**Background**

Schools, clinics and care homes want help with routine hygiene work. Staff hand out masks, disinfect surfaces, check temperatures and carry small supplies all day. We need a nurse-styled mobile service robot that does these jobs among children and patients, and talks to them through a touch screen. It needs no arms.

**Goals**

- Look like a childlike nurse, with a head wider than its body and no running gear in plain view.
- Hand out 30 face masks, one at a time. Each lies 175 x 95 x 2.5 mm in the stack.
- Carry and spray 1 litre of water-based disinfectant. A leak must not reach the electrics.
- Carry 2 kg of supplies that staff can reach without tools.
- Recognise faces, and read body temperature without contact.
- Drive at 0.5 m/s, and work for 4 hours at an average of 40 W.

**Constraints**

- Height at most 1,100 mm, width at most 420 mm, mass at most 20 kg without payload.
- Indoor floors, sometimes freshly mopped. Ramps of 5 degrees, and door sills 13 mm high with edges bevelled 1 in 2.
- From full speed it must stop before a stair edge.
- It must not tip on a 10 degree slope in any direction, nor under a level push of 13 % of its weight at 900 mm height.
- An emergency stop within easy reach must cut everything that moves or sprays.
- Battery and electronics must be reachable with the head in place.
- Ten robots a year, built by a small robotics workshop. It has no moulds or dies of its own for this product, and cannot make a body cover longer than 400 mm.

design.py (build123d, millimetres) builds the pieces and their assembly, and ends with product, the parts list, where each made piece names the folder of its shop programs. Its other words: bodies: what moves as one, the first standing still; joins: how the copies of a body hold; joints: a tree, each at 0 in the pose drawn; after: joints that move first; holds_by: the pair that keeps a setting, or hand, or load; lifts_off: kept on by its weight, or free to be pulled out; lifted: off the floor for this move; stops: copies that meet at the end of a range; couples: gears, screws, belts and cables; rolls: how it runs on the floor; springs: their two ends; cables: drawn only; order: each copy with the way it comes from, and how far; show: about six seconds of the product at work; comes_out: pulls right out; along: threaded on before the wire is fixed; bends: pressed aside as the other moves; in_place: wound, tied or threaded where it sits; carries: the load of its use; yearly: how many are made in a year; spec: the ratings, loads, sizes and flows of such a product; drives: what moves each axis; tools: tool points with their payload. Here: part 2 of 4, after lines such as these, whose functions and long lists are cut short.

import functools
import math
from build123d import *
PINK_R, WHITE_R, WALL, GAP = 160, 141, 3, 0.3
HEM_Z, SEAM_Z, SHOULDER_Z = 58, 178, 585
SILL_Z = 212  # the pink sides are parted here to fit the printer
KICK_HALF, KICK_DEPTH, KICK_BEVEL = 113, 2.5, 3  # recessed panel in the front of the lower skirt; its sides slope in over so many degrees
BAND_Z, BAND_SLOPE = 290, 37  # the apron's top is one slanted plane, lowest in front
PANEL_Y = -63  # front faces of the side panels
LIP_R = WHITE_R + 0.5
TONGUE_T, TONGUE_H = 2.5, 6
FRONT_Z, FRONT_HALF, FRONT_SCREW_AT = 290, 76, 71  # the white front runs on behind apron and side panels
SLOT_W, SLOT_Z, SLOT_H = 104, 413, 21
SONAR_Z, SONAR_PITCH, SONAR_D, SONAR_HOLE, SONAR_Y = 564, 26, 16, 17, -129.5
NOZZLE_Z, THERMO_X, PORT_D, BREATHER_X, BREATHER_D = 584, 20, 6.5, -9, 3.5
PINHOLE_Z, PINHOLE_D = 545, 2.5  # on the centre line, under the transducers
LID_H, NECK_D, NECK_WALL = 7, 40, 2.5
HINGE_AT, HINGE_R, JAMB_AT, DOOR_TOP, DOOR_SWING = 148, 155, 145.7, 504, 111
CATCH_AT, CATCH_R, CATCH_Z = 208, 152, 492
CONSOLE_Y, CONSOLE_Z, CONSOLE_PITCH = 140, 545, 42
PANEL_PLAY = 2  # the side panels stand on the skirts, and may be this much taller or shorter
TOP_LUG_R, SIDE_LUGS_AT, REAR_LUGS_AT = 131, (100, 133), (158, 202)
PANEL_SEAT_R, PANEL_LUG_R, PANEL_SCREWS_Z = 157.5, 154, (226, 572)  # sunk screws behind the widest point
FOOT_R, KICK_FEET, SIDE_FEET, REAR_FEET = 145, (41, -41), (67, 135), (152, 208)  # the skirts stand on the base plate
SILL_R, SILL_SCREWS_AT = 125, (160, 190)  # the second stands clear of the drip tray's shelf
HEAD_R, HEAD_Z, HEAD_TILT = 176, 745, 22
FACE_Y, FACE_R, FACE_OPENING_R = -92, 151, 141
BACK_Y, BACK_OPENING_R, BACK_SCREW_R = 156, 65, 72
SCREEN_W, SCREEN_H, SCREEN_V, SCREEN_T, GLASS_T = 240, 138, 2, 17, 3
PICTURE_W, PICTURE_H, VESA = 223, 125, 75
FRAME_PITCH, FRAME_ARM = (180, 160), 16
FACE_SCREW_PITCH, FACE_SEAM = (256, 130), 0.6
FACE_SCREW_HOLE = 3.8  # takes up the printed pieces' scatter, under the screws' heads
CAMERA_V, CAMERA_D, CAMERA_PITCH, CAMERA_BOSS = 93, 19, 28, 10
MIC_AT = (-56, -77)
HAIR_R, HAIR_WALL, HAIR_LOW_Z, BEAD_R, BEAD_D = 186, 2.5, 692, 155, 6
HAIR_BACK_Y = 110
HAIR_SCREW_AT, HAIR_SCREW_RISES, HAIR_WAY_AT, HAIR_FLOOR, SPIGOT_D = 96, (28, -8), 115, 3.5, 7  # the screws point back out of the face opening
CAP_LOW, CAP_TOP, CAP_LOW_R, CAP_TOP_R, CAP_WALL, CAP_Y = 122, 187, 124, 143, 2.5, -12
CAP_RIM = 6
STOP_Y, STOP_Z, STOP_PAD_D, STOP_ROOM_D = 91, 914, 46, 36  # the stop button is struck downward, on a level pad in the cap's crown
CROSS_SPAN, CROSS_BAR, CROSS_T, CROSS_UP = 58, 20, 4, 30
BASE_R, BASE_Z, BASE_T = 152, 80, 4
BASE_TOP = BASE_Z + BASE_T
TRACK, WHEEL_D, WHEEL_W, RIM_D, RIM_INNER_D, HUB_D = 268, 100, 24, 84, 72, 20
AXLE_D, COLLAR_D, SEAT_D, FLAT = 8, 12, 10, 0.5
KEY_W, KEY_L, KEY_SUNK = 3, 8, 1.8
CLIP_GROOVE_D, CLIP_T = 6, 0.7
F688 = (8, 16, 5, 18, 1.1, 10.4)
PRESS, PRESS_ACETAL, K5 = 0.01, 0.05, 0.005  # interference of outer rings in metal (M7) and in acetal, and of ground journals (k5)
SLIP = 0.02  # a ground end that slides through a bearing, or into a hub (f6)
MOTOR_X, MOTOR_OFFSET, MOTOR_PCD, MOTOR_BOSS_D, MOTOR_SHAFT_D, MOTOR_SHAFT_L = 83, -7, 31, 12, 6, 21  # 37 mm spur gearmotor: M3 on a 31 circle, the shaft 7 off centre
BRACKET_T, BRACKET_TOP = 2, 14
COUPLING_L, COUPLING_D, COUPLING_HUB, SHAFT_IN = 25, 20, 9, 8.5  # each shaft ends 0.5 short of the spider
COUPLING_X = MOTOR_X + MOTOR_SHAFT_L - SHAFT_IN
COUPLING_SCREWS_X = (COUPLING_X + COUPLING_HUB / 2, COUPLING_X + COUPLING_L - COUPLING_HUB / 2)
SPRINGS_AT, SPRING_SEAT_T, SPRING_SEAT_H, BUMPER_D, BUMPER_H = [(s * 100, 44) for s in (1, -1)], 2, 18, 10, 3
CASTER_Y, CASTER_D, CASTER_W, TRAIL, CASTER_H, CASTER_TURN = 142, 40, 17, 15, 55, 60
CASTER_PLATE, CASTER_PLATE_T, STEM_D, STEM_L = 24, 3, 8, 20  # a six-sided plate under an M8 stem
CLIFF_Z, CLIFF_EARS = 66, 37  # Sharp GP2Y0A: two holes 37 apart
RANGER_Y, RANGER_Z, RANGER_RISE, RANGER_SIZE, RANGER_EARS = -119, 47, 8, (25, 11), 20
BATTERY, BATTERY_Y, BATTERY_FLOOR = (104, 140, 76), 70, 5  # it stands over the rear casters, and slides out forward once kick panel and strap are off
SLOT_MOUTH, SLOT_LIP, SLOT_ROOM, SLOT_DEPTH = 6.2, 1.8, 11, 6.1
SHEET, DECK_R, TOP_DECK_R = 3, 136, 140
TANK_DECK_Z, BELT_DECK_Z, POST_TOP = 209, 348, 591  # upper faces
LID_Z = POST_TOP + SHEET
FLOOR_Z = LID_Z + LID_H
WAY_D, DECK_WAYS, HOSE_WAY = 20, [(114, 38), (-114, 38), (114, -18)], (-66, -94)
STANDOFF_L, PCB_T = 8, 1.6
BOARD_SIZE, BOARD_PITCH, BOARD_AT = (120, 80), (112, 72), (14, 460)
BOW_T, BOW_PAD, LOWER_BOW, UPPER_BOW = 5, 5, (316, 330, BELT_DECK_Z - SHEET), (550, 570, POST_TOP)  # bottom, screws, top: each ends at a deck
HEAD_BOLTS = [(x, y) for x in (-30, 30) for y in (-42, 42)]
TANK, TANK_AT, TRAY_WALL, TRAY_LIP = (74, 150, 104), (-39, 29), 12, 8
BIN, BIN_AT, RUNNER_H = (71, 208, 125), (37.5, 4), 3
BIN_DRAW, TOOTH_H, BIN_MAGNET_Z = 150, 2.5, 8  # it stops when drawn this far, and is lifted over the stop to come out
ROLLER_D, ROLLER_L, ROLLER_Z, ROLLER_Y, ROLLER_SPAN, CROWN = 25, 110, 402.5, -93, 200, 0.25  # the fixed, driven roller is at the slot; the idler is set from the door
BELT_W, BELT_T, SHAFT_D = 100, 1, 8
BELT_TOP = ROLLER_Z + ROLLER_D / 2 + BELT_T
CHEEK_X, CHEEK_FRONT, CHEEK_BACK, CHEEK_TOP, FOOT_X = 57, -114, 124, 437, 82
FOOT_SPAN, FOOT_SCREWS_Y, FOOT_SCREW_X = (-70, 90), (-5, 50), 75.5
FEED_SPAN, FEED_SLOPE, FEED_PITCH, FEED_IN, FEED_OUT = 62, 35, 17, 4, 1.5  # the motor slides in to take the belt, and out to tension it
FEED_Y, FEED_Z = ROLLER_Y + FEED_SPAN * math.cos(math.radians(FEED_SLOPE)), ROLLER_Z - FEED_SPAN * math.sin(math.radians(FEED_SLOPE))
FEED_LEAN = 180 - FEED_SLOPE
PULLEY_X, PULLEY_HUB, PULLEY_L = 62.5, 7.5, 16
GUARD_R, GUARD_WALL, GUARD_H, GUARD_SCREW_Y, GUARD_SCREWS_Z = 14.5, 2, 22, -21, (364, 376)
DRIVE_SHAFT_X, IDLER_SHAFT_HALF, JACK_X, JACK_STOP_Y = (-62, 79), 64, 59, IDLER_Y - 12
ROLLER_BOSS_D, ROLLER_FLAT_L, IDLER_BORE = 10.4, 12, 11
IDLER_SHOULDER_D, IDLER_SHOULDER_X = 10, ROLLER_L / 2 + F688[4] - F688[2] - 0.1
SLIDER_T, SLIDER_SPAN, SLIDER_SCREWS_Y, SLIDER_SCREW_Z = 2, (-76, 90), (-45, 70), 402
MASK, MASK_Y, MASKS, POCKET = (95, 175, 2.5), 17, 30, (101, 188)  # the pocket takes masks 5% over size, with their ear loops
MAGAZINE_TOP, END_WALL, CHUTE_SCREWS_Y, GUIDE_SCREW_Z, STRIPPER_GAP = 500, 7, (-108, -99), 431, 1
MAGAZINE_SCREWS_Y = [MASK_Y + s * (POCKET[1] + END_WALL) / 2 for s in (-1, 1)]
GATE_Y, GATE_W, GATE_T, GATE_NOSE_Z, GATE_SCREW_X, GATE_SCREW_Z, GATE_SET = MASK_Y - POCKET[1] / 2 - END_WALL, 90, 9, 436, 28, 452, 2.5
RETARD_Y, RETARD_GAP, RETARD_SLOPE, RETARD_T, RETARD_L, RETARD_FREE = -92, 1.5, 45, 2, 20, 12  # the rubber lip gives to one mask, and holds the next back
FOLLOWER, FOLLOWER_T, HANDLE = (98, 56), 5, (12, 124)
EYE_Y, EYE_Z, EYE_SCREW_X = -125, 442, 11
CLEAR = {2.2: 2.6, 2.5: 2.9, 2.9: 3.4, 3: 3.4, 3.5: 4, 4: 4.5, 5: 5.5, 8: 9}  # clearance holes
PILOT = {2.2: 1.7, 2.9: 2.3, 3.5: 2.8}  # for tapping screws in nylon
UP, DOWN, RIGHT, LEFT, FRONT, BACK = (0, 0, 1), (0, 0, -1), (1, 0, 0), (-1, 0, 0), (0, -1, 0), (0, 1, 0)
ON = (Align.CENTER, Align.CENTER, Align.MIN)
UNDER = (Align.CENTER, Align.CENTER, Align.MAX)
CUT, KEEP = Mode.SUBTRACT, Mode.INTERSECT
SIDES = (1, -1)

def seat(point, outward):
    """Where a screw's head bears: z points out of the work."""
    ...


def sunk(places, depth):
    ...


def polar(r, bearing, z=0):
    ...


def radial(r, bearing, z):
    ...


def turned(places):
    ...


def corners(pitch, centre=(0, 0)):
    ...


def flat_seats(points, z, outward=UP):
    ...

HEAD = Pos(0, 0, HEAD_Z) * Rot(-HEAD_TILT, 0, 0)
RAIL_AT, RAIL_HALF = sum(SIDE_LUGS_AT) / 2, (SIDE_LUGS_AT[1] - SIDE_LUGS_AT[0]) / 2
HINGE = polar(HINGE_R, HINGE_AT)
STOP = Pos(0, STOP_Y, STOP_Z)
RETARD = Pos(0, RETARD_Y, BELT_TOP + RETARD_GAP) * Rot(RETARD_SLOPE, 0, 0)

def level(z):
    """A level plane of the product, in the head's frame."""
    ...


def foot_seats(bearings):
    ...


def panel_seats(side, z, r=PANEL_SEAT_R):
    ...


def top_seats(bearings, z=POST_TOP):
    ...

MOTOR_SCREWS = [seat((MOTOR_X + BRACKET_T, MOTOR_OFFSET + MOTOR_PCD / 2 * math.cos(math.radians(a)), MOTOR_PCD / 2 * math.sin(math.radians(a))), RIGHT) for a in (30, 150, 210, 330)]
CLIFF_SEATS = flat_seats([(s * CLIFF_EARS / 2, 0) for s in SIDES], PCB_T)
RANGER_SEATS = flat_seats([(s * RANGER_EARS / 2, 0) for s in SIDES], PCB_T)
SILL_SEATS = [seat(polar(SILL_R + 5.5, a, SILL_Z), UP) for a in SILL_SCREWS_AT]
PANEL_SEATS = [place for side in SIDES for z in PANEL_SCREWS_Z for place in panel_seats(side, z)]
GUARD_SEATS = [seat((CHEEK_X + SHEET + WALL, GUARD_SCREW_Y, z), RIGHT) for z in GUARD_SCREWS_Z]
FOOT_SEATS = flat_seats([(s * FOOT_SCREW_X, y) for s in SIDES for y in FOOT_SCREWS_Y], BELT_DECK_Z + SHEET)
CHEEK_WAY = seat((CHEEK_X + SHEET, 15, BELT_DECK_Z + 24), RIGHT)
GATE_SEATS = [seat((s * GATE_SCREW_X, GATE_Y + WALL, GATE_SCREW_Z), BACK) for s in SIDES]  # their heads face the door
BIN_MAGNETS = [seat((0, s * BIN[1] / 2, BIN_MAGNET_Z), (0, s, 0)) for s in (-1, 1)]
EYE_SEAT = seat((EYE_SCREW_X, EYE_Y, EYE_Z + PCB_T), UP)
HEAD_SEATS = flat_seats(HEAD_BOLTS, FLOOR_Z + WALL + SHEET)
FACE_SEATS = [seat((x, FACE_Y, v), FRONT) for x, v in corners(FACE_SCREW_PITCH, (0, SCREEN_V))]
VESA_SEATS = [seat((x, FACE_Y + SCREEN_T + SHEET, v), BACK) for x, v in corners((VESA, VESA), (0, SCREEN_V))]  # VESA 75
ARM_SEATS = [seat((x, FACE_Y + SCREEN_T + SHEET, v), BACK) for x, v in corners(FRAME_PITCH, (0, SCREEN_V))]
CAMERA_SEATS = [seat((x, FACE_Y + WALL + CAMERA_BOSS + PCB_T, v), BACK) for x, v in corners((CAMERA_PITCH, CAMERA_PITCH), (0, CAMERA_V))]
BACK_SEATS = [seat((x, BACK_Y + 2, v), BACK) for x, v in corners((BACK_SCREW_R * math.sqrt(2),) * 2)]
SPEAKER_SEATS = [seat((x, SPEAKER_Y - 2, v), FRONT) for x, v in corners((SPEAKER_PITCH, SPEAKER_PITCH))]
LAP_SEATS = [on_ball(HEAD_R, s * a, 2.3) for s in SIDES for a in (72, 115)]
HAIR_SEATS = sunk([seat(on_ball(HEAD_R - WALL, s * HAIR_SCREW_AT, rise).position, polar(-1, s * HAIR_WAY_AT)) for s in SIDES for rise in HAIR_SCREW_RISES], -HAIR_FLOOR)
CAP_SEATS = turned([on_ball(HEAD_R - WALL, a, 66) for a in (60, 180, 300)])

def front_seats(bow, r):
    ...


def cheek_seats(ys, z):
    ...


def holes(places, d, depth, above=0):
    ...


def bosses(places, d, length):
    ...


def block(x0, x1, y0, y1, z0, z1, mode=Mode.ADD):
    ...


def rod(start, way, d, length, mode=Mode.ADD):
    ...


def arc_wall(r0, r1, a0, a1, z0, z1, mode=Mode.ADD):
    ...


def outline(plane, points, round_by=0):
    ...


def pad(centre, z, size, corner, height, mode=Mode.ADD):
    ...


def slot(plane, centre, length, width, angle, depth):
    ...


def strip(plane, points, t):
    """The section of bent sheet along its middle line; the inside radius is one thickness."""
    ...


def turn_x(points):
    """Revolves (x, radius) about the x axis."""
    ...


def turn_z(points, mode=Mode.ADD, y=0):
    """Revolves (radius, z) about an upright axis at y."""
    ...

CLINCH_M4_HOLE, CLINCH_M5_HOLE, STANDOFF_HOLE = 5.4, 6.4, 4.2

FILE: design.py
def make_supplies_bin():
    """Both ends are alike, so it goes in either way round."""
    tooth = TANK_AT[1] + TANK[1] / 2 - BIN_DRAW - BIN_AT[1]
    with BuildPart() as p:
        pad((0, 0), 0, BIN, 6, BIN[2])
        chamfer(p.edges().group_by(Axis.Z)[0], 1)
        pad((0, 0), 2.5, (BIN[0] - 5, BIN[1] - 5), 3.5, BIN[2], CUT)
        slot(Plane.XZ.offset(-BIN[1] / 2), (0, BIN[2] - 25), 48, 20, 0, BIN[1])  # finger grips
        for end in SIDES:
            extrude(outline(Plane.YZ.offset(end * 7), [(end * tooth, 0), (end * tooth, -TOOTH_H), (end * (tooth - 4), -TOOTH_H), (end * (tooth - 12), 0)]), amount=4, both=True)
            block(-8, 8, end * (BIN[1] / 2 - 5), end * (BIN[1] / 2 - 1), 1, 2 * BIN_MAGNET_Z)
        holes(BIN_MAGNETS, 10.2, 3)
    return p.part


# ---------------------------------------------------------------- mask conveyor

def cheek(side):
    web = Plane.YZ.offset(side * CHEEK_X - (SHEET if side < 0 else 0))
    knee = BELT_DECK_Z + 4 * SHEET
    with BuildPart() as p:
        block(side * CHEEK_X, side * FOOT_X, *FOOT_SPAN, BELT_DECK_Z, BELT_DECK_Z + SHEET)
        block(side * CHEEK_X, side * (CHEEK_X + SHEET), *FOOT_SPAN, BELT_DECK_Z, knee)
        for k in (0, 1):  # the bend, outside and inside
            fillet(p.edges().filter_by(Axis.Y).sort_by_distance((side * (CHEEK_X + k * SHEET), 0, BELT_DECK_Z + k * SHEET))[0], (2 - k) * SHEET)
        extrude(outline(web, [(FOOT_SPAN[0], knee), (FOOT_SPAN[1], knee), (CHEEK_BACK, ROLLER_Z - 14), (CHEEK_BACK, CHEEK_TOP), (CHEEK_FRONT, CHEEK_TOP), (CHEEK_FRONT, ROLLER_Z - 16)]), amount=SHEET, dir=RIGHT)
        fillet([e for e in p.edges().filter_by(Axis.X) if e.center().Z > knee + 1], 3)
        fillet([e for e in p.edges().filter_by(Axis.Z) if abs(e.center().X) > FOOT_X - 0.1], 4)
        block(side * CHEEK_X, side * (CHEEK_X + SHEET), JACK_STOP_Y, CHEEK_BACK, ROLLER_Z - SHAFT_D / 2 - 0.1, ROLLER_Z + SHAFT_D / 2 + 0.1, CUT)  # take-up slot
        holes(cheek_seats([ROLLER_Y], ROLLER_Z), F688[1] - PRESS, SHEET)  # F688 bearing
        holes(cheek_seats(SLIDER_SCREWS_Y, SLIDER_SCREW_Z), CLEAR[4], SHEET)
        holes(cheek_seats([*MAGAZINE_SCREWS_Y, *CHUTE_SCREWS_Y], GUIDE_SCREW_Z), CLEAR[2.9], SHEET)
        holes(FOOT_SEATS, CLEAR[3], SHEET)
        if side > 0:  # slots tension the timing belt; 25 mm gearmotor: two M3, 17 apart
            holes([CHEEK_WAY], WAY_D, SHEET)
            holes(GUARD_SEATS, 3, WALL + SHEET)
            for v, d in ((0, 7.4), *((s * FEED_PITCH / 2, CLEAR[3]) for s in SIDES)):
                middle = (Pos(0, FEED_Y, FEED_Z) * Rot(FEED_LEAN, 0, 0) * Pos(0, (FEED_IN - FEED_OUT) / 2, v)).position
                slot(web, (middle.Y, middle.Z), d + FEED_IN + FEED_OUT, d, FEED_LEAN, SHEET)
    return p.part


def make_motor_cheek():
    return cheek(1)


def make_plain_cheek():
    return cheek(-1)


def make_slider_bed():
    x, top = CHEEK_X - SLIDER_T / 2, BELT_TOP - BELT_T - SLIDER_T / 2
    with BuildPart() as p:
        extrude(strip(Plane.XZ.offset(-SLIDER_SPAN[0]), [(-x, SLIDER_SCREW_Z - 7), (-x, top), (x, top), (x, SLIDER_SCREW_Z - 7)], SLIDER_T), amount=SLIDER_SPAN[1] - SLIDER_SPAN[0], dir=BACK)
        holes(cheek_seats(SLIDER_SCREWS_Y, SLIDER_SCREW_Z), CLINCH_M4_HOLE, SHEET + SLIDER_T)
    return p.part


def make_belt_guard():
    """A hood over the timing belt's nips; it lifts off, and comes out through the door."""
    x, lean, rear, bottom = CHEEK_X + SHEET, math.radians(FEED_SLOPE), FEED_Y + GUARD_R, BELT_DECK_Z + 2 * SHEET + 1

    def hood(r):
        knee, brow = r * math.tan(math.pi / 4 - lean / 2), r * math.tan(lean / 2)
        return outline(Plane.YZ.offset(x), [(FEED_Y + r, BELT_DECK_Z - r), (ROLLER_Y - r, BELT_DECK_Z - r), (ROLLER_Y - r, ROLLER_Z + r), (ROLLER_Y + brow, ROLLER_Z + r), (FEED_Y + r, FEED_Z + knee)], r - 6)

    with BuildPart() as p:
        extrude(hood(GUARD_R), amount=GUARD_H, dir=RIGHT)
        block(x, x + WALL, rear - 6, GUARD_SCREW_Y + 6, bottom, GUARD_SCREWS_Z[1] + 6)
        extrude(hood(GUARD_R - GUARD_WALL), amount=GUARD_H - GUARD_WALL, dir=RIGHT, mode=CUT)
        block(x, x + WALL, CHEEK_FRONT, rear - 6, BELT_DECK_Z, CHEEK_TOP, CUT)  # passes the screw heads above it
        split(bisect_by=Plane.XY.offset(bottom), keep=Keep.TOP)
        holes(GUARD_SEATS, CLEAR[3], WALL)
    return p.part


ROLLER_END = CHEEK_X - F688[4]


def make_drive_roller():
    half = [(ROLLER_END, SHAFT_D / 2), (ROLLER_END, ROLLER_BOSS_D / 2), (ROLLER_L / 2, ROLLER_BOSS_D / 2), (ROLLER_L / 2, ROLLER_D / 2 - 0.5), (ROLLER_L / 2 - 0.5, ROLLER_D / 2)]
    with BuildPart() as p:
        turn_x(half + [(-x, r) for x, r in half[::-1]])
        rod((0, 0, 0), BACK, 4, ROLLER_D / 2, CUT)
    return p.part


def make_idler_roller():
    end, seat_end, r = ROLLER_L / 2, ROLLER_L / 2 - F688[2], (F688[1] - PRESS_ACETAL) / 2
    half = [(seat_end, IDLER_BORE / 2), (seat_end, r), (end - 0.3, r), (end, r + 0.3), (end, ROLLER_D / 2 - CROWN), (end / 2, ROLLER_D / 2)]
    with BuildPart() as p:
        turn_x(half + [(-x, r) for x, r in half[::-1]])
    return p.part


def make_drive_shaft():
    (x0, x1), r, fit = DRIVE_SHAFT_X, SHAFT_D / 2, (SHAFT_D + K5) / 2
    with BuildPart() as p:
        turn_x([(x0, 0), (x0, fit - 0.5), (x0 + 0.5, fit), (x1 - 0.5, fit), (x1, fit - 0.5), (x1, 0)])
        block(-ROLLER_FLAT_L / 2, ROLLER_FLAT_L / 2, r - FLAT, r + 1, -r, r, CUT)
        block(PULLEY_X, DRIVE_SHAFT_X[1], r - FLAT, r + 1, -r, r, CUT)
    return p.part


def make_idler_shaft():
    """It stands still, so its bearings slide on by hand, and are pressed into the roller only. They lie between its shoulders and the shims."""
    r = (SHAFT_D - SLIP) / 2
    half = [(IDLER_SHAFT_HALF, 0), (IDLER_SHAFT_HALF, r - 0.5), (IDLER_SHAFT_HALF - 0.5, r), (IDLER_SHOULDER_X, r), (IDLER_SHOULDER_X, IDLER_SHOULDER_D / 2)]
    with BuildPart() as p:
        turn_x(half + [(-x, y) for x, y in half[::-1]])
        holes([seat((s * JACK_X, -SHAFT_D / 2, 0), FRONT) for s in SIDES], 4, SHAFT_D + 1, above=1)
    return p.part


def make_magazine():
    x, y0, y1, z = POCKET[0] / 2, MASK_Y - POCKET[1] / 2, MASK_Y + POCKET[1] / 2, BELT_TOP + 1
    with BuildPart() as p:
        block(-x - 2.5, x + 2.5, GATE_Y, y1 + END_WALL, z, MAGAZINE_TOP)
        for y in MAGAZINE_SCREWS_Y:
            block(-CHEEK_X, CHEEK_X, y - END_WALL / 2, y + END_WALL / 2, z, CHEEK_TOP)
        block(-x, x, y0, y1, z, MAGAZINE_TOP, CUT)
        block(-x, x, GATE_Y, y0, z, BELT_TOP + FOLLOWER_T - 1, CUT)  # outlet: too low for the follower
        block(-GATE_W / 2 - 0.5, GATE_W / 2 + 0.5, GATE_Y, y0, z, GATE_NOSE_Z + GATE_SET + 0.5, CUT)
        block(-x - 2.5, x + 2.5, y1, y1 + END_WALL, CHEEK_TOP, MAGAZINE_TOP, CUT)  # loaded from behind, through the door
        slot(Plane.YZ.offset(-CHEEK_X), (MASK_Y, MAGAZINE_TOP - 32), 130, 32, 0, 2 * CHEEK_X)
        holes(sunk(cheek_seats(MAGAZINE_SCREWS_Y, GUIDE_SCREW_Z), SHEET), PILOT[2.9], 9)
        for side in SIDES:  # the gate's screws slide in sunk slots
            for d, depth in ((CLEAR[3], END_WALL), (6.6, END_WALL - WALL)):
                slot(Plane.XZ.offset(-y0), (side * GATE_SCREW_X, GATE_SCREW_Z), d + 2 * GATE_SET, d, 90, depth)
    return p.part


def make_gate_lip():
    with BuildPart() as p:
        pad((0, RETARD_L / 2), 0, (GATE_W, RETARD_L), 2, RETARD_T)
    return p.part


def make_gate_plate():
    """Slides on the magazine's front; the lip is glued under its slanted nose."""
    root, end = ((RETARD * Pos(0, v, RETARD_T)).position for v in (RETARD_FREE, RETARD_L))
    top, front = GATE_SCREW_Z + 7, GATE_Y - GATE_T
    with BuildPart() as p:
        extrude(outline(Plane.YZ, [(root.Y, root.Z), (end.Y, end.Z), (end.Y, GATE_NOSE_Z), (GATE_Y, GATE_NOSE_Z), (GATE_Y, top), (front, top), (front, GATE_NOSE_Z)]), amount=GATE_W / 2, both=True)
        holes(sunk(GATE_SEATS, WALL), 4, 7)
    return p.part


def make_follower():
    """Presses the front of the stack on to the belt, down to the last mask; its handle reaches to the door."""
    with BuildPart() as p:
        with BuildSketch() as s:
            Rectangle(*FOLLOWER, align=(Align.CENTER, Align.MIN))
            Rectangle(HANDLE[0], FOLLOWER[1] + HANDLE[1], align=(Align.CENTER, Align.MIN))
            fillet(s.vertices(), 4)
        extrude(amount=FOLLOWER_T)
    return p.part


def make_chute():
    """Its floor strips the belt with a gap too narrow for a fingertip."""
    back, top, r = CHUTE_SCREWS_Y[1] + 4, SLOT_Z + SLOT_H, ROLLER_D / 2 + BELT_T + STRIPPER_GAP
    nose = ROLLER_Y - r + 3.5
    with BuildPart() as p:
        block(-CHEEK_X, CHEEK_X, -WHITE_R, back, SLOT_Z - WALL, top + WALL)
        block(-CHEEK_X, CHEEK_X, ROLLER_Y - r - WALL, back, ROLLER_Z + 2, SLOT_Z)
        block(-SLOT_W / 2, SLOT_W / 2, -WHITE_R, back, SLOT_Z, top, CUT)
        rod((-CHEEK_X, ROLLER_Y, ROLLER_Z), RIGHT, 2 * r, 2 * CHEEK_X, CUT)
        block(-SLOT_W / 2, SLOT_W / 2, nose, back, ROLLER_Z, top, CUT)
        for side in SIDES:
            block(side * (CHEEK_X - 10), side * CHEEK_X, CHUTE_SCREWS_Y[0] - 4, back, GUIDE_SCREW_Z - 4, top)
        for x in (-22, 0, 22):  # ribs that the mask rides on
            extrude(outline(Plane.YZ.offset(x), [(nose - 1, SLOT_Z), (nose - 12, BELT_TOP - 0.2), (-WHITE_R, BELT_TOP - 0.2), (-WHITE_R, SLOT_Z)]), amount=1.5, both=True)
        rod((0, 0, ROLLER_Z), UP, 2 * (WHITE_R - WALL - GAP), 50, KEEP)
        block(-16, 16, EYE_Y - 7, EYE_Y + 7, top + WALL, EYE_Z)
        block(-5.5, 5.5, EYE_Y - 3.3, EYE_Y + 3.3, top, EYE_Z, CUT)
        holes(sunk([EYE_SEAT], PCB_T), PILOT[2.2], 6.5)
        holes(sunk(cheek_seats(CHUTE_SCREWS_Y, GUIDE_SCREW_Z), SHEET), PILOT[2.9], 9)
    return p.part


def make_control_board():
    with BuildPart() as p:
        pad((0, 0), 0, BOARD_SIZE, 3, PCB_T)
        holes(flat_seats(corners(BOARD_PITCH), PCB_T), 3.2, PCB_T)
    return p.part


# ---------------------------------------------------------------- body shells

INNER_R = PINK_R - WALL
TONGUE_R = INNER_R - GAP
PANEL_AT = math.degrees(math.acos(-PANEL_Y / PINK_R))
KICK_AT = math.degrees(math.asin(KICK_HALF / PINK_R))
TONGUE_SPAN = (PANEL_AT + 5, SIDE_LUGS_AT[1])
DOOR_PIN_D, DOOR_PIN_L, DOOR_PIN_IN, DOOR_EYE = 5, 40, 12, 14  # two loose pins drop through an eye into a blind hole; pull them, and the door comes off


def skirt(outer, a0, a1, top, feet):
    """A part of the lower skirt, with the ribbed feet that are screwed to the base plate from below."""
    inner = outer - WALL
    with BuildPart() as p:
        arc_wall(inner, outer, a0, a1, HEM_Z, top)
        fillet(p.edges().group_by(Axis.Z)[0].sort_by(SortBy.LENGTH)[-1], 2)
        for a in feet:
            arc_wall(FOOT_R - 6, inner + 0.5, a - 3, a + 3, BASE_TOP, BASE_TOP + 13)
            rib = [(FOOT_R - 5, BASE_TOP + 12), (inner + 0.5, BASE_TOP + 12), (inner + 0.5, BASE_TOP + 80)]
            extrude(outline(Plane(origin=(0, 0, 0), x_dir=polar(1, a), z_dir=polar(1, a - 90)), rib), amount=WALL / 2, both=True)
        holes(sunk(foot_seats(feet), BASE_T), 5, 10)
    return p.part


def make_kick_panel():
    return skirt(PINK_R - KICK_DEPTH, 0.15 - KICK_AT, KICK_AT - 0.15, SEAM_Z - GAP, KICK_FEET)


@functools.cache
def make_left_skirt():
    with BuildPart() as p:
        add(skirt(PINK_R, KICK_AT, JAMB_AT, SILL_Z, SIDE_FEET))
        block(0, PINK_R, -PINK_R, PANEL_Y, SEAM_Z, SILL_Z, CUT)  # the apron stands here
        arc_wall(INNER_R - KICK_DEPTH, INNER_R + 0.5, KICK_AT, KICK_AT + KICK_BEVEL, HEM_Z, SEAM_Z)
        bevel = [polar(PINK_R - KICK_DEPTH, KICK_AT), polar(PINK_R + 0.2, KICK_AT + KICK_BEVEL), polar(PINK_R + 2, KICK_AT)]  # slopes in to the kick panel
        extrude(outline(Plane.XY.offset(HEM_Z), [(v.X, v.Y) for v in bevel]), amount=SEAM_Z - HEM_Z, dir=UP, mode=CUT)
        arc_wall(TONGUE_R - TONGUE_T, INNER_R + 1, *TONGUE_SPAN, SILL_Z - TONGUE_H, SILL_Z)  # tongue behind the side panel
        arc_wall(TONGUE_R - TONGUE_T, TONGUE_R, *TONGUE_SPAN, SILL_Z, SILL_Z + TONGUE_H)
        for a in SIDE_LUGS_AT:  # lugs for the side panel, which back on to the tank deck
            with Locations(Rot(0, 0, a)):
                block(-7, 7, -INNER_R - 0.8, -DECK_R - 0.6, SILL_Z - 9, SILL_Z)
                block(-7, 7, -PANEL_LUG_R, 12 - PANEL_LUG_R, SILL_Z, PANEL_SCREWS_Z[0] + 7)
        holes(panel_seats(1, PANEL_SCREWS_Z[0], PANEL_LUG_R), 5, 10)
    return p.part


def make_right_skirt():
    with BuildPart() as p:
        add(make_left_skirt())
        mirror(about=Plane.YZ, mode=Mode.REPLACE)
    return p.part


def make_rear_skirt():
    with BuildPart() as p:
        add(skirt(PINK_R, JAMB_AT + 0.2, 360 - JAMB_AT - 0.2, SILL_Z, REAR_FEET))
        arc_wall(SILL_R, INNER_R + 1, HINGE_AT + 3, 357 - HINGE_AT, TANK_DECK_Z, SILL_Z)  # sill, screwed to the tank deck
        arc_wall(DECK_R + 2, INNER_R + 1, HINGE_AT - 1, HINGE_AT + 4, TANK_DECK_Z, SILL_Z)
        holes(SILL_SEATS, CLEAR[3], WALL)
        rod(HINGE + Vector(0, 0, SILL_Z), DOWN, 9.6, DOOR_PIN_IN + WALL)  # the door's lower pivot
        rod(HINGE + Vector(0, 0, SILL_Z), DOWN, DOOR_PIN_D + 0.3, DOOR_PIN_IN, CUT)
    return p.part


def make_upper_skirt():
    end = PANEL_Y - GAP
    slope = Plane(origin=(0, -PINK_R, BAND_Z), x_dir=RIGHT, z_dir=(0, -math.sin(math.radians(BAND_SLOPE)), math.cos(math.radians(BAND_SLOPE))))
    ear_z, kick_r = LOWER_BOW[1], INNER_R - KICK_DEPTH - GAP
    with BuildPart() as room:
        rod((0, 0, SEAM_Z), UP, 2 * INNER_R, 400)
        split(bisect_by=slope.offset(-WALL), keep=Keep.BOTTOM)
        block(-PINK_R, PINK_R, end - WALL, PINK_R, ear_z - 12, 600, CUT)  # leaves the end walls
    with BuildPart() as p:
        rod((0, 0, SEAM_Z), UP, 2 * PINK_R, 400)
        split(bisect_by=slope, keep=Keep.BOTTOM)
        fillet(p.faces().filter_by(GeomType.PLANE).sort_by(Axis.Z)[-1].edges(), 2.5)
        fillet(p.edges().group_by(Axis.Z)[0], 2)
        block(-PINK_R, PINK_R, end, PINK_R, SEAM_Z, 600, CUT)
        add(room.part, mode=CUT)
        rod((0, 0, SEAM_Z), UP, 2 * LIP_R, 400, CUT)
        arc_wall(kick_r - TONGUE_T, INNER_R + 1, -42, 42, SEAM_Z + GAP, SEAM_Z + TONGUE_H)  # backs the kick panel
        arc_wall(kick_r - TONGUE_T, kick_r, -42, 42, SEAM_Z - TONGUE_H, SEAM_Z + GAP)
        for a0, a1 in ((62.5, FRONT_HALF), (-FRONT_HALF, -62.5)):  # ears under the side panels
            arc_wall(WHITE_R, WHITE_R + WALL, a0, a1, ear_z - 12, ear_z + 12)
        holes(front_seats(LOWER_BOW, WHITE_R + WALL), CLEAR[3.5], WALL + 1, above=1)
    return p.part


def shoulder(bottom, a0, a1, cut_front=False):
    """A piece of the pink wall, with the rounded ledge that turns in to the white torso."""
    with BuildPart() as p:
        arc_wall(LIP_R, PINK_R, a0, a1, bottom, SHOULDER_Z)
        if cut_front:
            block(0, PINK_R, -PINK_R, PANEL_Y, bottom, SHOULDER_Z, CUT)
        outer = [e for e in p.edges() if math.hypot(*tuple(e @ 0.5)[:2]) > PINK_R - 0.1]
        fillet([e for e in outer if (e @ 0.5).Z > SHOULDER_Z - 0.1 or cut_front and e.length > 300], 2.5)
    return p.part


def collar(a0, a1, top, bearings=()):
    """The collar under the top deck, with lugs where it is screwed to it."""
    arc_wall(WHITE_R - WALL, WHITE_R, a0, a1, SHOULDER_Z - WALL, top)
    arc_wall(WHITE_R - WALL, LIP_R + 1, a0, a1, SHOULDER_Z - WALL, SHOULDER_Z)
    for a in bearings:
        arc_wall(TOP_LUG_R - 6, WHITE_R - 1, a - 3, a + 3, POST_TOP - 12, POST_TOP)
        holes(top_seats([a]), 5, 10)


@functools.cache
def make_left_side_panel():
    flange_z = LOWER_BOW[1] + 20
    with BuildPart() as room:
        arc_wall(WHITE_R - 5, INNER_R, 50, JAMB_AT - 1.2, SILL_Z, SHOULDER_Z - WALL)
        block(0, PINK_R, -PINK_R, PANEL_Y + WALL, flange_z, SHOULDER_Z, CUT)
    with BuildPart() as p:
        add(shoulder(SILL_Z, 55, JAMB_AT, cut_front=True))
        add(room.part, mode=CUT)
        collar(FRONT_HALF + 0.3, JAMB_AT, POST_TOP - PANEL_PLAY)
        lower, upper = PANEL_SEATS[:2], PANEL_SEATS[2:4]  # it comes off sideways, for the boards and belts; the upper holes are slots
        bosses(sunk(lower, -1.5), 13, PANEL_SEAT_R + 1.5 - PANEL_LUG_R)
        bosses(sunk(upper, -1.5), 13 + 2 * PANEL_PLAY, PANEL_SEAT_R + 1.5 - PANEL_LUG_R)
        holes(lower, CLEAR[4], WALL + 1)
        holes(lower, 8.4, 0, above=5)
        for place in upper:
            for d, depth in ((CLEAR[4], -WALL - 1), (8.4, 5)):
                slot(Plane(origin=place.position, x_dir=UP, z_dir=Plane(place).z_dir), (0, 0), d + 2 * PANEL_PLAY, d, 0, depth)
    return p.part

def make_right_side_panel():
    with BuildPart() as p:
        add(make_left_side_panel())
        mirror(about=Plane.YZ, mode=Mode.REPLACE)
    return p.part


def make_panel_rail():
    """Hangs under the top deck, and takes the upper screws of a side panel."""
    low, ends = PANEL_SCREWS_Z[1] - 7, (-RAIL_HALF, RAIL_HALF)
    with BuildPart() as p:
        arc_wall(TOP_LUG_R + 1.5, TOP_LUG_R + 6, *ends, low, POST_TOP)
        for a in ends:
            with Locations(Rot(0, 0, a)):
                block(-6, 6, -TOP_LUG_R - 6.2, 5.5 - TOP_LUG_R, low, POST_TOP)
                block(-6, 6, -PANEL_LUG_R, -TOP_LUG_R, low, SHOULDER_Z - WALL - PANEL_PLAY - 0.5)
        holes(top_seats(ends) + [radial(PANEL_LUG_R, a, PANEL_SCREWS_Z[1]) for a in ends], 5, 10)
    return p.part


def make_torso_front():
    r = WHITE_R - WALL
    half = math.degrees(math.asin(SLOT_W / 2 / (WHITE_R - WALL / 2)))

    def facing(x, z):
        return radial(WHITE_R, math.degrees(math.asin(x / (WHITE_R - WALL / 2))), z)

    with BuildPart() as p:
        arc_wall(r, WHITE_R, -FRONT_HALF, FRONT_HALF, FRONT_Z, POST_TOP)
        arc_wall(r - 1, WHITE_R + 1, -half, half, SLOT_Z, SLOT_Z + SLOT_H, CUT)
        holes([facing(s * SONAR_PITCH / 2, SONAR_Z) for s in SIDES], SONAR_HOLE, WALL + 1)
        holes([facing(0, NOZZLE_Z), facing(THERMO_X, NOZZLE_Z)], PORT_D, WALL + 1)
        holes([facing(BREATHER_X, NOZZLE_Z)], BREATHER_D, WALL + 1)
        holes([facing(0, PINHOLE_Z)], PINHOLE_D, WALL + 1)
        holes(front_seats(LOWER_BOW, WHITE_R) + front_seats(UPPER_BOW, WHITE_R), CLEAR[4], WALL + 1)
    return p.part


def make_rear_panel():
    bottom, a0, a1 = DOOR_TOP + 1, JAMB_AT + 0.2, 360 - JAMB_AT - 0.2
    with BuildPart() as p:
        block(-65, 65, CONSOLE_Y - WALL, PINK_R, CONSOLE_Z - 31, CONSOLE_Z + 31)
        rod((0, 0, bottom), UP, 2 * (PINK_R - 1), 100, KEEP)
        with BuildPart(mode=Mode.ADD):
            add(shoulder(bottom, a0, a1))
            arc_wall(WHITE_R, INNER_R, a0 + 1.2, a1 - 1.2, bottom + WALL, SHOULDER_Z - WALL, CUT)
        with BuildSketch(Plane.XZ.offset(-CONSOLE_Y)):
            with Locations((0, CONSOLE_Z)):
                RectangleRounded(124, 56, 8)
        extrude(amount=-30, mode=CUT)
        collar(a0, a1, POST_TOP, REAR_LUGS_AT)
        rod((CONSOLE_PITCH, CONSOLE_Y, CONSOLE_Z), FRONT, 8.3, WALL, CUT)
        rod((-CONSOLE_PITCH, CONSOLE_Y, CONSOLE_Z), FRONT, 20.3, WALL, CUT)
        rod(HINGE + Vector(0, 0, bottom), UP, 9.6, DOOR_EYE)
        rod(HINGE + Vector(0, 0, bottom), UP, DOOR_PIN_D + 0.4, DOOR_EYE + DOOR_PIN_L + 3, CUT)
        with Locations(Rot(0, 0, CATCH_AT)):  # the door shuts on this tab
            block(-8, 8, -CATCH_R, 6 - CATCH_R, CATCH_Z - 8, bottom + WALL)
        holes([radial(CATCH_R, CATCH_AT, CATCH_Z)], 10.2, 3)
    return p.part


def make_door():
    bottom, free = SILL_Z + 1, 360 - JAMB_AT - 0.4
    with BuildPart() as p:
        arc_wall(INNER_R - 3, PINK_R, HINGE_AT, free, bottom, DOOR_TOP)
        arc_wall(INNER_R - 4, INNER_R, HINGE_AT + 2, free - 1.2, bottom + WALL, DOOR_TOP - WALL, CUT)
        rod(HINGE + Vector(0, 0, SILL_Z), UP, 2 * (PINK_R - HINGE_R) - 0.1, DOOR_TOP - SILL_Z)
        arc_wall(INNER_R - 8, INNER_R, HINGE_AT - 3, HINGE_AT + 3, SILL_Z + DOOR_EYE, SILL_Z + DOOR_EYE + DOOR_PIN_L + 3, CUT)  # room to lift the lower pin
        rod(HINGE + Vector(0, 0, SILL_Z), UP, DOOR_PIN_D + 0.4, DOOR_EYE + DOOR_PIN_L + 3, CUT)
        rod(HINGE + Vector(0, 0, DOOR_TOP), DOWN, DOOR_PIN_D + 0.3, DOOR_PIN_IN, CUT)
        bosses([radial(INNER_R + 1, CATCH_AT, CATCH_Z)], 15, INNER_R + 1 - CATCH_R)
        holes(turned([radial(CATCH_R, CATCH_AT, CATCH_Z)]), 10.2, 3)
        slot(Plane(origin=polar(PINK_R + 1, CATCH_AT - 2, 400), x_dir=UP, z_dir=polar(-1, CATCH_AT - 2)), (0, 0), 60, 16, 0, 8)  # finger pull
        for a in range(168, 193, 3):  # vents
            slot(Plane(origin=polar(PINK_R + 1, a, DOOR_TOP - 32), x_dir=UP, z_dir=polar(-1, a)), (0, 0), 36, 3.5, 0, 5)
    return p.part


def make_torso_top():
    skin = 2.5
    with BuildPart() as p:
        rod((0, 0, LID_Z), UP, 2 * WHITE_R, LID_H)
        fillet(p.edges().group_by(Axis.Z)[-1], 4)
        rod((0, 0, LID_Z), UP, 2 * (WHITE_R - 4), LID_H - skin, CUT)  # hollow over the screw heads
        with BuildSketch(Plane.XY.offset(LID_Z)):  # ribs under the head
            Circle(100)
            Circle(100 - skin, mode=CUT)
            for a in (0, 60, 120):
                Rectangle(198, skin, rotation=a)
        extrude(amount=LID_H - skin)
        bosses(flat_seats(HEAD_BOLTS, FLOOR_Z), 16, LID_H)
        rod((0, 0, POST_TOP - 3), UP, NECK_D + 2 * NECK_WALL, SHEET + LID_H + WALL + SHEET + 5)  # the neck: pilot and cable bush
        rod((0, 0, POST_TOP - 3), UP, NECK_D, 30, CUT)
        ends = p.edges().group_by(Axis.Z)
        fillet(ends[0] + ends[-1], 1)
        holes(flat_seats(HEAD_BOLTS, FLOOR_Z), CLEAR[5], LID_H)
    return p.part


# ---------------------------------------------------------------- head

def ball(r, y0, y1, mode=Mode.ADD):
    """The part of a ball between two planes parallel to the face."""
    r0, r1 = math.sqrt(r * r - y0 * y0), math.sqrt(max(r * r - y1 * y1, 0))
    with BuildSketch() as s:
        with BuildLine():
            RadiusArc((-r0, y0), (-r1, y1), r)
            Polyline(*[(-r0, y0), (0, y0), (0, y1), (-r1, y1)][:4 if r1 else 3])
        make_face()
    revolve(s.sketch, Axis.Y, mode=mode)


@functools.cache
def skull():
    """The whole head shell, before it is parted."""
    rim = FACE_Y + WALL
    with BuildPart() as room:
        ball(HEAD_R - WALL, rim + WALL, BACK_Y - WALL)
        split(bisect_by=level(FLOOR_Z + WALL), keep=Keep.TOP)
        holes(HAIR_SEATS, SPIGOT_D + 5, 10)  # leaves seats for the side pieces' screws
    with BuildPart() as p:
        ball(HEAD_R, rim, BACK_Y)
        split(bisect_by=level(FLOOR_Z), keep=Keep.TOP)
        add(room.part, mode=CUT)
        rod((0, rim, 0), BACK, 2 * FACE_OPENING_R, WALL, CUT)
        rod((0, BACK_Y, 0), FRONT, 2 * BACK_OPENING_R, WALL, CUT)
        bosses(sunk(FACE_SEATS, WALL) + sunk(BACK_SEATS, 2), 9, 9)
        holes(sunk(FACE_SEATS, WALL) + sunk(BACK_SEATS, 2), 4, 7.5)
        holes(HAIR_SEATS, CLEAR[2.9], HAIR_FLOOR + 1)
        holes(sunk(HAIR_SEATS, HAIR_FLOOR), SPIGOT_D + 0.5, 10)
        holes(CAP_SEATS, CLEAR[3.5], WALL + 1, above=1)
    return p.part


def make_head_lower_shell():
    r, lap = HEAD_R - WALL - GAP, 14
    with BuildPart() as tongue:
        ball(r, -76, 140)
        block(-HEAD_R, HEAD_R, -HEAD_R, HEAD_R, -8, lap, KEEP)
        with BuildPart():
            ball(r + 1.5, -76, 140)
            block(-HEAD_R, HEAD_R, -HEAD_R, HEAD_R, -8, 0, KEEP)
        ball(r - TONGUE_T, -80, 144, CUT)
        bosses(sunk(LAP_SEATS, WALL + 1), 9, 11)
    with BuildPart() as p:
        add(skull())
        split(bisect_by=Plane.XY, keep=Keep.BOTTOM)
        add(tongue.part)
        holes(LAP_SEATS, PILOT[3.5], 16)
        floor = [HEAD.inverse() * place for place in flat_seats(HEAD_BOLTS + [(0, 0)], FLOOR_Z + WALL)]
        holes(floor[:4], CLEAR[5], WALL + 1, above=1)
        holes(floor[4:], NECK_D + 2 * NECK_WALL + 0.6, WALL + 1, above=1)
    return p.part


def make_head_upper_shell():
    with BuildPart() as p:
        add(skull())
        split(bisect_by=Plane.XY, keep=Keep.TOP)
        holes(LAP_SEATS, CLEAR[3.5], WALL + 1, above=1)
        holes([HEAD.inverse() * STOP], STOP_ROOM_D, 40)
    return p.part


def make_back_cover():
    with BuildPart() as room:
        ball(HEAD_R - WALL, BACK_Y - 1, HEAD_R - WALL)
        rod((0, BACK_Y - 1, 0), BACK, 2 * (BACK_OPENING_R - GAP - TONGUE_T), 30, KEEP)
    with BuildPart() as p:
        ball(HEAD_R, BACK_Y, HEAD_R)
        rod((0, BACK_Y - 1, 0), BACK, 2 * 80, 30, KEEP)
        rod((0, BACK_Y, 0), FRONT, 2 * (BACK_OPENING_R - GAP), WALL)
        rod((0, BACK_Y, 0), FRONT, 2 * (BACK_OPENING_R - GAP - TONGUE_T), WALL, CUT)
        add(room.part, mode=CUT)
        bosses(sunk(SPEAKER_SEATS, 2), 7, 9)
        holes(sunk(SPEAKER_SEATS, 2), PILOT[2.9], 8)
        holes(BACK_SEATS, CLEAR[3], 2)
        holes(BACK_SEATS, 6.8, 0, above=10)
        for k in range(-3, 4):  # speaker grille and vent
            slot(Plane.XZ.offset(-HEAD_R - 1), (0, 6 * k), 2 * round(math.sqrt(24 ** 2 - (6 * k) ** 2)), 2.5, 0, 8)
    return p.part


def make_face_plate():
    back = FACE_Y + WALL
    with BuildPart() as p:
        rod((0, back, 0), BACK, 2 * (FACE_OPENING_R - GAP), WALL)  # pilot in the head's opening
        rod((0, back, 0), BACK, 2 * (FACE_OPENING_R - GAP - TONGUE_T), WALL, CUT)
        block(-FACE_R, FACE_R, back, back + WALL, -SCREEN_H / 2 - 10, FACE_R, CUT)
        rod((0, FACE_Y, 0), BACK, 2 * FACE_R, WALL)
        fillet(p.edges().group_by(Axis.Y)[0], 2.5)
        block(-FACE_R, FACE_R, FACE_Y, back, CAP_LOW - GAP, FACE_R + 1, CUT)  # ends under the cap
        block(-SCREEN_W / 2 - 0.5, SCREEN_W / 2 + 0.5, FACE_Y, back, SCREEN_V - SCREEN_H / 2 - 0.5, SCREEN_V + SCREEN_H / 2 + 0.5, CUT)
        block(-FACE_R, FACE_R, FACE_Y, FACE_Y + FACE_SEAM, SCREEN_V - FACE_SEAM / 2, SCREEN_V + FACE_SEAM / 2, CUT)  # seam on both sides of the screen
        bosses(sunk(ARM_SEATS, SHEET), 12, SCREEN_T - WALL)  # they carry the screen, so it is centred in its window
        holes(sunk(ARM_SEATS, SHEET), 5, 10)
        holes(FACE_SEATS, FACE_SCREW_HOLE, WALL)
        rod((0, FACE_Y, CAMERA_V), BACK, CAMERA_D + 0.4, WALL, CUT)
        bosses(sunk(CAMERA_SEATS, PCB_T), 6, CAMERA_BOSS)
        holes(sunk(CAMERA_SEATS, PCB_T), PILOT[2.2], 7)
        rod((MIC_AT[0], back, MIC_AT[1]), BACK, 13, 5)  # microphone socket
        rod((MIC_AT[0], back, MIC_AT[1]), BACK, 9.9, 5, CUT)
        rod((MIC_AT[0], FACE_Y, MIC_AT[1]), BACK, 2.5, WALL, CUT)
    return p.part


def cap_cone(grow, mode=Mode.ADD):
    flare = (CAP_TOP_R - CAP_LOW_R) / (CAP_TOP - CAP_LOW)
    turn_z([(0, CAP_LOW - grow), (CAP_LOW_R + grow * (1 - flare), CAP_LOW - grow), (CAP_TOP_R + grow, CAP_TOP), (0, CAP_TOP)], mode, CAP_Y)


@functools.cache
def make_left_side_piece():
    with BuildPart() as room:
        ball(HAIR_R - HAIR_WALL, FACE_Y + HAIR_WALL + 1, HAIR_BACK_Y - HAIR_WALL - 1)
        split(bisect_by=level(HAIR_LOW_Z + HAIR_WALL), keep=Keep.TOP)
        cap_cone(GAP + HAIR_WALL, CUT)
        holes(HAIR_SEATS[:2], SPIGOT_D + 3, 25)  # leaves the screws' bosses
    with BuildPart() as p:
        ball(HAIR_R, FACE_Y, HAIR_BACK_Y)
        fillet([e for face in p.faces().filter_by(GeomType.PLANE) for e in face.outer_wire().edges()], 5)
        with Locations(seat((0, FACE_Y + 0.5, 0), FRONT)):  # bead along the face
            Torus(BEAD_R, BEAD_D / 2)
        split(bisect_by=Plane.YZ.offset(40), keep=Keep.TOP)
        split(bisect_by=level(HAIR_LOW_Z), keep=Keep.TOP)
        cap_cone(GAP, CUT)
        add(room.part, mode=CUT)  # hollow
        ball(HEAD_R + GAP, FACE_Y - 5, HAIR_BACK_Y + 5, CUT)
        rod((0, FACE_Y, 0), BACK, 2 * (FACE_R + 0.5), 10, CUT)
        bosses(sunk(HAIR_SEATS[:2], HAIR_FLOOR), SPIGOT_D, 9)  # spigots in the shell
        holes(sunk(HAIR_SEATS[:2], HAIR_FLOOR), PILOT[2.9], 10.5)
    return p.part


def make_right_side_piece():
    with BuildPart() as p:
        add(make_left_side_piece())
        mirror(about=Plane.YZ, mode=Mode.REPLACE)
    return p.part


CAP_FLARE = math.degrees(math.atan2(CAP_TOP_R - CAP_LOW_R, CAP_TOP - CAP_LOW))
CROSS = Pos(0, CAP_Y - CAP_LOW_R, CAP_LOW) * Rot(90 + CAP_FLARE, 0, 0) * Pos(0, CROSS_UP, 0.5)


def cross_shape(plane, less):
    with BuildSketch(plane) as s:
        for angle in (0, 90):
            Rectangle(CROSS_SPAN - 2 * less, CROSS_BAR - 2 * less, rotation=angle)
        fillet(s.vertices(), 0.8)
    return s.sketch


def make_cap():
    lid, stop = CAP_TOP - CAP_RIM, HEAD.inverse() * STOP

    def inside(v):
        return CAP_LOW_R - CAP_WALL + (v - CAP_LOW) * math.tan(math.radians(CAP_FLARE))

    with BuildPart() as head:
        Sphere(HEAD_R + GAP, rotation=(0, 0, 90))
        split(bisect_by=Plane.XZ.offset(GAP - FACE_Y - WALL), keep=Keep.BOTTOM)
    with BuildPart() as p:
        cap_cone(0)
        fillet(p.edges().filter_by(GeomType.CIRCLE), 1.2)
        extrude(cross_shape(Plane(CROSS), 1.5), amount=-5)  # flat bed for the cross
        turn_z([(0, lid), (inside(lid), lid), (inside(CAP_TOP + 1), CAP_TOP + 1), (0, CAP_TOP + 1)], CUT, CAP_Y)
        bosses([stop], STOP_PAD_D, 25)
        turn_z([(0, CAP_LOW + CAP_WALL), (inside(CAP_LOW + CAP_WALL), CAP_LOW + CAP_WALL), (inside(lid - CAP_WALL), lid - CAP_WALL), (0, lid - CAP_WALL)], CUT, CAP_Y)
        add(head.part, mode=CUT)
        holes([stop], 22.4, WALL)  # 22 mm stop button
        holes(sunk([stop], WALL), STOP_ROOM_D, 25)
        with BuildPart():
            bosses(sunk(CAP_SEATS, WALL), 10, 26)
            split(bisect_by=Plane.XY.offset(lid - 1), keep=Keep.BOTTOM)
        holes(sunk(CAP_SEATS, WALL), PILOT[3.5], 12)
    return p.part


def make_cross():
    with BuildPart() as p:
        extrude(cross_shape(Plane.XY, 0), amount=CROSS_T)
    return p.part


def make_screen_frame():
    with BuildPart() as p:
        with BuildSketch(Plane.XZ.offset(-FACE_Y - SCREEN_T)) as s:
            with Locations((0, SCREEN_V)):
                Rectangle(FRAME_PITCH[0], VESA + 20)
                with GridLocations(FRAME_PITCH[0], 0, 2, 1):
                    Rectangle(FRAME_ARM, FRAME_PITCH[1] + FRAME_ARM)
            fillet(s.vertices(), 6)
        extrude(amount=-SHEET)
        holes(VESA_SEATS + ARM_SEATS, CLEAR[4], SHEET)
        holes([seat((0, FACE_Y + SCREEN_T + SHEET, SCREEN_V), BACK)], 50, SHEET)
    return p.part


def make_head_flange():
    """Spreads the four bolts over the head's floor."""
    with BuildPart() as p:
        pad((0, 0), FLOOR_Z + WALL, (2 * HEAD_BOLTS[3][0] + 20, 2 * HEAD_BOLTS[3][1] + 20), 10, SHEET)
        holes(HEAD_SEATS, CLEAR[5], SHEET)
        holes(flat_seats([(0, 0)], FLOOR_Z + WALL + SHEET), NECK_D + 2 * NECK_WALL + 0.6, SHEET)
    return p.part


# ---------------------------------------------------------------- standard parts

def hexagon(z, across, height, mode=Mode.ADD):
    with BuildSketch(Plane.XY.offset(z)) as s:
        RegularPolygon(across / 2, 6, major_radius=False)
    extrude(s.sketch, amount=height, mode=mode)


def button_screw(d, length):
    r, h = 0.95 * d, 0.55 * d
    with BuildPart() as p:
        with BuildSketch(Plane.YZ):
            with BuildLine():
                Polyline((0.39 * d, h), (0, h), (0, -length), (0.38 * d, -length), (d / 2, 0.12 * d - length), (d / 2, 0), (r, 0), (r, 0.15 * h))
                ThreePointArc((r, 0.15 * h), (0.72 * d, 0.66 * h), (0.39 * d, h))
            make_face()
        revolve(axis=Axis.Z)
        hexagon(0.4 * h, {3: 2, 4: 2.5, 5: 3}[d], h, CUT)
    return p.part


def cap_screw(d, length):
    r = 0.85 * d
    with BuildPart() as p:
        turn_z([(0, -length), (0.38 * d, -length), (d / 2, 0.12 * d - length), (d / 2, 0), (r, 0), (r, 0.9 * d), (0.9 * r, d), (0, d)])
        hexagon(0.45 * d, d - 1, d, CUT)
    return p.part


def pan_screw(d, length, pointed=True):
    r, h = (0.95 * d, 0.83 * d) if pointed else (d, 0.84 * d)
    tip = [(0.1 * d, -length), (d / 2, 0.8 * d - length)] if pointed else [(0.38 * d, -length), (d / 2, 0.12 * d - length)]
    with BuildPart() as p:
        turn_z([(0, -length), *tip, (d / 2, 0), (r, 0), (r, 0.55 * h), (0.65 * r, h), (0, h)])
        block(-d / 2, d / 2, -0.11 * d, 0.11 * d, 0.4 * h, h, CUT)
        block(-0.11 * d, 0.11 * d, -d / 2, d / 2, 0.4 * h, h, CUT)
    return p.part


def set_screw(d, length):
    with BuildPart() as p:
        turn_z([(0, -length), (0.38 * d, -length), (d / 2, 0.12 * d - length), (d / 2, 0), (0, 0)])
        hexagon(-0.5 * d, d / 2, d, CUT)
    return p.part


def nut(d, across, height):
    with BuildPart() as p:
        hexagon(0, across, height)
        Cylinder(d / 2, height, align=ON, mode=CUT)
    return p.part


def ring(bore, *steps):
    """A round part with a bore; steps: (diameter, from z, to z)."""
    with BuildPart() as p:
        for d, z0, z1 in steps:
            rod((0, 0, z0), UP, d, z1 - z0)
        if bore:
            Cylinder(bore / 2, 400, mode=CUT)
    return p.part


def inner_ring(size):
    return ring(size[0], (size[5], 0, size[2]))


def outer_ring(size):
    return ring(size[5] + 0.1, (size[1], 0, size[2]), (size[3], 0, size[4]))


def grommet(sheet):
    return ring(WAY_D - 3, (WAY_D, -sheet, 0), (WAY_D + 4, 0, 2), (WAY_D + 4, -sheet - 2, -sheet))


def make_e_clip():
    with BuildPart() as p:
        Cylinder(6, CLIP_T, align=ON)
        Cylinder(CLIP_GROOVE_D / 2, CLIP_T, align=ON, mode=CUT)
        block(0, 7, -2.65, 2.65, 0, CLIP_T, CUT)
    return p.part


def make_key():
    with BuildPart() as p:
        with BuildSketch():
            SlotOverall(KEY_L, KEY_W)
        extrude(amount=KEY_W)
    return p.part


def make_door_pin():
    with BuildPart() as p:
        Cylinder(DOOR_PIN_D / 2, DOOR_PIN_L, align=ON)
        chamfer(p.edges().filter_by(GeomType.CIRCLE), 0.5)
    return p.part


NUT_T = 4.2


def make_slot_nut():
    """Its z = 0 is the post's face; x runs along the slot."""
    half = [(2.9, -0.5), (2.9, -SLOT_LIP), (5.2, -SLOT_LIP), (5.2, -3.3), (3.3, -0.5 - NUT_T)]
    with BuildPart() as p:
        extrude(outline(Plane.YZ, half + [(-y, z) for y, z in half[::-1]]), amount=5, both=True)
        extrude(p.faces().sort_by(Axis.X)[-1], amount=4)
        with Locations((6, 0, 1.5 - SLOT_DEPTH)):  # its sprung ball keeps it where it is put
            Sphere(1.5)
        Cylinder(2.5, 20, mode=CUT)
    return p.part


# ---------------------------------------------------------------- bought units

GEARBOX_D, GEARBOX_L, CAN_D, CAN_L, ENCODER_L, MOTOR_BOSS_L, MOTOR_PLUG_Y = 37, 24, 36, 50, 8, 6, -28
CAN_END = MOTOR_X - GEARBOX_L - CAN_L


def make_drive_gearmotor():
    with BuildPart() as p:
        rod((MOTOR_X, MOTOR_OFFSET, 0), LEFT, GEARBOX_D, GEARBOX_L)
        rod((CAN_END, MOTOR_OFFSET, 0), RIGHT, CAN_D, CAN_L)
        rod((CAN_END, MOTOR_OFFSET, 0), LEFT, CAN_D - 3, ENCODER_L)  # the encoder's cap
        for y in (MOTOR_PLUG_Y, 2 * MOTOR_OFFSET - MOTOR_PLUG_Y):  # its lead leaves by either side
            block(CAN_END - ENCODER_L + 1, CAN_END - 1, MOTOR_OFFSET, y, -6, 6)
        rod((MOTOR_X, 0, 0), RIGHT, MOTOR_BOSS_D, MOTOR_BOSS_L)
        rod((MOTOR_X - 10, 0, 0), RIGHT, MOTOR_SHAFT_D + 0.06, MOTOR_BOSS_L + 10, CUT)
        holes(sunk(MOTOR_SCREWS, BRACKET_T), 3, 5)
    return p.part


def make_drive_gearmotor_shaft():
    r = MOTOR_SHAFT_D / 2
    with BuildPart() as p:
        rod((MOTOR_X - 10, 0, 0), RIGHT, MOTOR_SHAFT_D, MOTOR_SHAFT_L + 10)
        block(MOTOR_X + MOTOR_BOSS_L + 3, MOTOR_X + MOTOR_SHAFT_L, -r, r, r - FLAT, r, CUT)
    return p.part


def make_coupling():
    """Two bored hubs, and a solid spider between their jaws."""
    with BuildPart() as p:
        rod((COUPLING_X, 0, 0), RIGHT, COUPLING_D, COUPLING_L)
        for k in range(6):
            with Locations(Rot(60 * k, 0, 0)):
                block(COUPLING_X + COUPLING_HUB, COUPLING_X + COUPLING_L - COUPLING_HUB, -1.2, 1.2, COUPLING_D / 2 - 1, COUPLING_D / 2, CUT)
        rod((COUPLING_X, 0, 0), RIGHT, MOTOR_SHAFT_D, COUPLING_HUB, CUT)
        rod((COUPLING_X + COUPLING_L, 0, 0), LEFT, AXLE_D, COUPLING_HUB, CUT)
        for x in COUPLING_SCREWS_X:
            rod((x, 0, 0), UP, 4, COUPLING_D, CUT)
    return p.part


def make_tyre():
    with BuildPart() as p:
        rod(((TRACK - WHEEL_W) / 2, 0, 0), RIGHT, WHEEL_D, WHEEL_W)
        fillet(p.edges().filter_by(GeomType.CIRCLE), 5)
        rod(((TRACK - WHEEL_W) / 2, 0, 0), RIGHT, RIM_D, WHEEL_W, CUT)
    return p.part


CROWN_Z, CASTER_HUB_D = CASTER_H - 6, 29


def make_caster_plate():
    with BuildPart() as p:
        hexagon(CASTER_H - CASTER_PLATE_T, CASTER_PLATE, CASTER_PLATE_T)
        rod((0, 0, CASTER_H), UP, STEM_D, STEM_L)
        chamfer(p.edges().group_by(Axis.Z)[-1], 0.8)
        rod((0, 0, CROWN_Z), UP, 29, CASTER_H - CASTER_PLATE_T - CROWN_Z)
        rod((0, 0, CROWN_Z), DOWN, 8, 6)
        rod((0, 0, CROWN_Z - 4.1), DOWN, 13, 1.9)
    return p.part


def make_caster_fork():
    z, inner = CASTER_D / 2, CASTER_W / 2 + 0.5
    leg = [(-8, CROWN_Z - 2), (8, CROWN_Z - 2), (TRAIL + 5, z + 2), (TRAIL + 4, z - 5), (TRAIL - 4, z - 5), (-8, CROWN_Z - 9)]
    with BuildPart() as p:
        for x in (inner, -inner - 2):
            extrude(outline(Plane.YZ.offset(x), leg, 3), amount=2, dir=RIGHT)
        rod((0, 0, CROWN_Z), DOWN, 30, 4)
        rod((0, 0, CROWN_Z), DOWN, 8.1, 4, CUT)
        rod((-inner - 3.5, TRAIL, z), RIGHT, 9, 2 * inner + 7)
        rod((-inner, TRAIL, z), RIGHT, 9.1, 2 * inner, CUT)
        rod((-inner, TRAIL, z), RIGHT, 5, 2 * inner)
    return p.part


def make_caster_wheel():
    w, r = CASTER_W / 2, CASTER_HUB_D / 2
    half = [(w + 0.3, 2.55), (w + 0.3, 5), (w - 3, 6), (w - 3, r - 3), (w, r - 2.5), (w, r)]
    with BuildPart() as p:
        turn_x(half + [(-x, y) for x, y in half[::-1]])
    return p.part


def make_caster_tread():
    with BuildPart() as p:
        rod((-CASTER_W / 2, 0, 0), RIGHT, CASTER_D, CASTER_W)
        fillet(p.edges().filter_by(GeomType.CIRCLE), 4)
        rod((-CASTER_W / 2, 0, 0), RIGHT, CASTER_HUB_D, CASTER_W, CUT)
    return p.part


def make_bumper():
    with BuildPart() as p:
        Cone(4.2, BUMPER_D / 2, BUMPER_H, align=UNDER)
    return p.part


def make_floor_sensor():
    with BuildPart() as p:
        block(-14.75, 14.75, -6.5, 6.5, 0, 7)
        block(-14.75, 14.75, -4.2, 4.2, 7, 13.5)
        pad((0, 0), 0, (CLIFF_EARS + 7.5, 7.5), 3.5, PCB_T)
        block(-5, 5, -12, 0, 1, 6)  # socket
        holes(flat_seats([(s * 10, 0) for s in SIDES], 13.5), 6, 1)  # lenses
        holes(CLIFF_SEATS, 3.2, PCB_T)
    return p.part


def make_range_finder():
    with BuildPart() as p:
        pad((0, 0), 0, RANGER_SIZE, 2, PCB_T)
        block(-2.5, 2.5, -1.3, 1.3, PCB_T, PCB_T + 1.5)
        block(-5, 5, -4, 0, -5, 0)  # socket
        holes(RANGER_SEATS, 2.4, PCB_T)
    return p.part


PLUG_X, PLUG_Z, PLUG_L = 25, 68, 8
PLUG_Y = BATTERY_Y - BATTERY[1] / 2 - PLUG_L


def make_battery():
    with BuildPart() as p:
        pad((0, 0), 0, BATTERY, 4, BATTERY[2])
        block(PLUG_X - 8, PLUG_X + 8, -BATTERY[1] / 2 - PLUG_L, 0, PLUG_Z - 4, PLUG_Z + 4)  # XT60
    return p.part
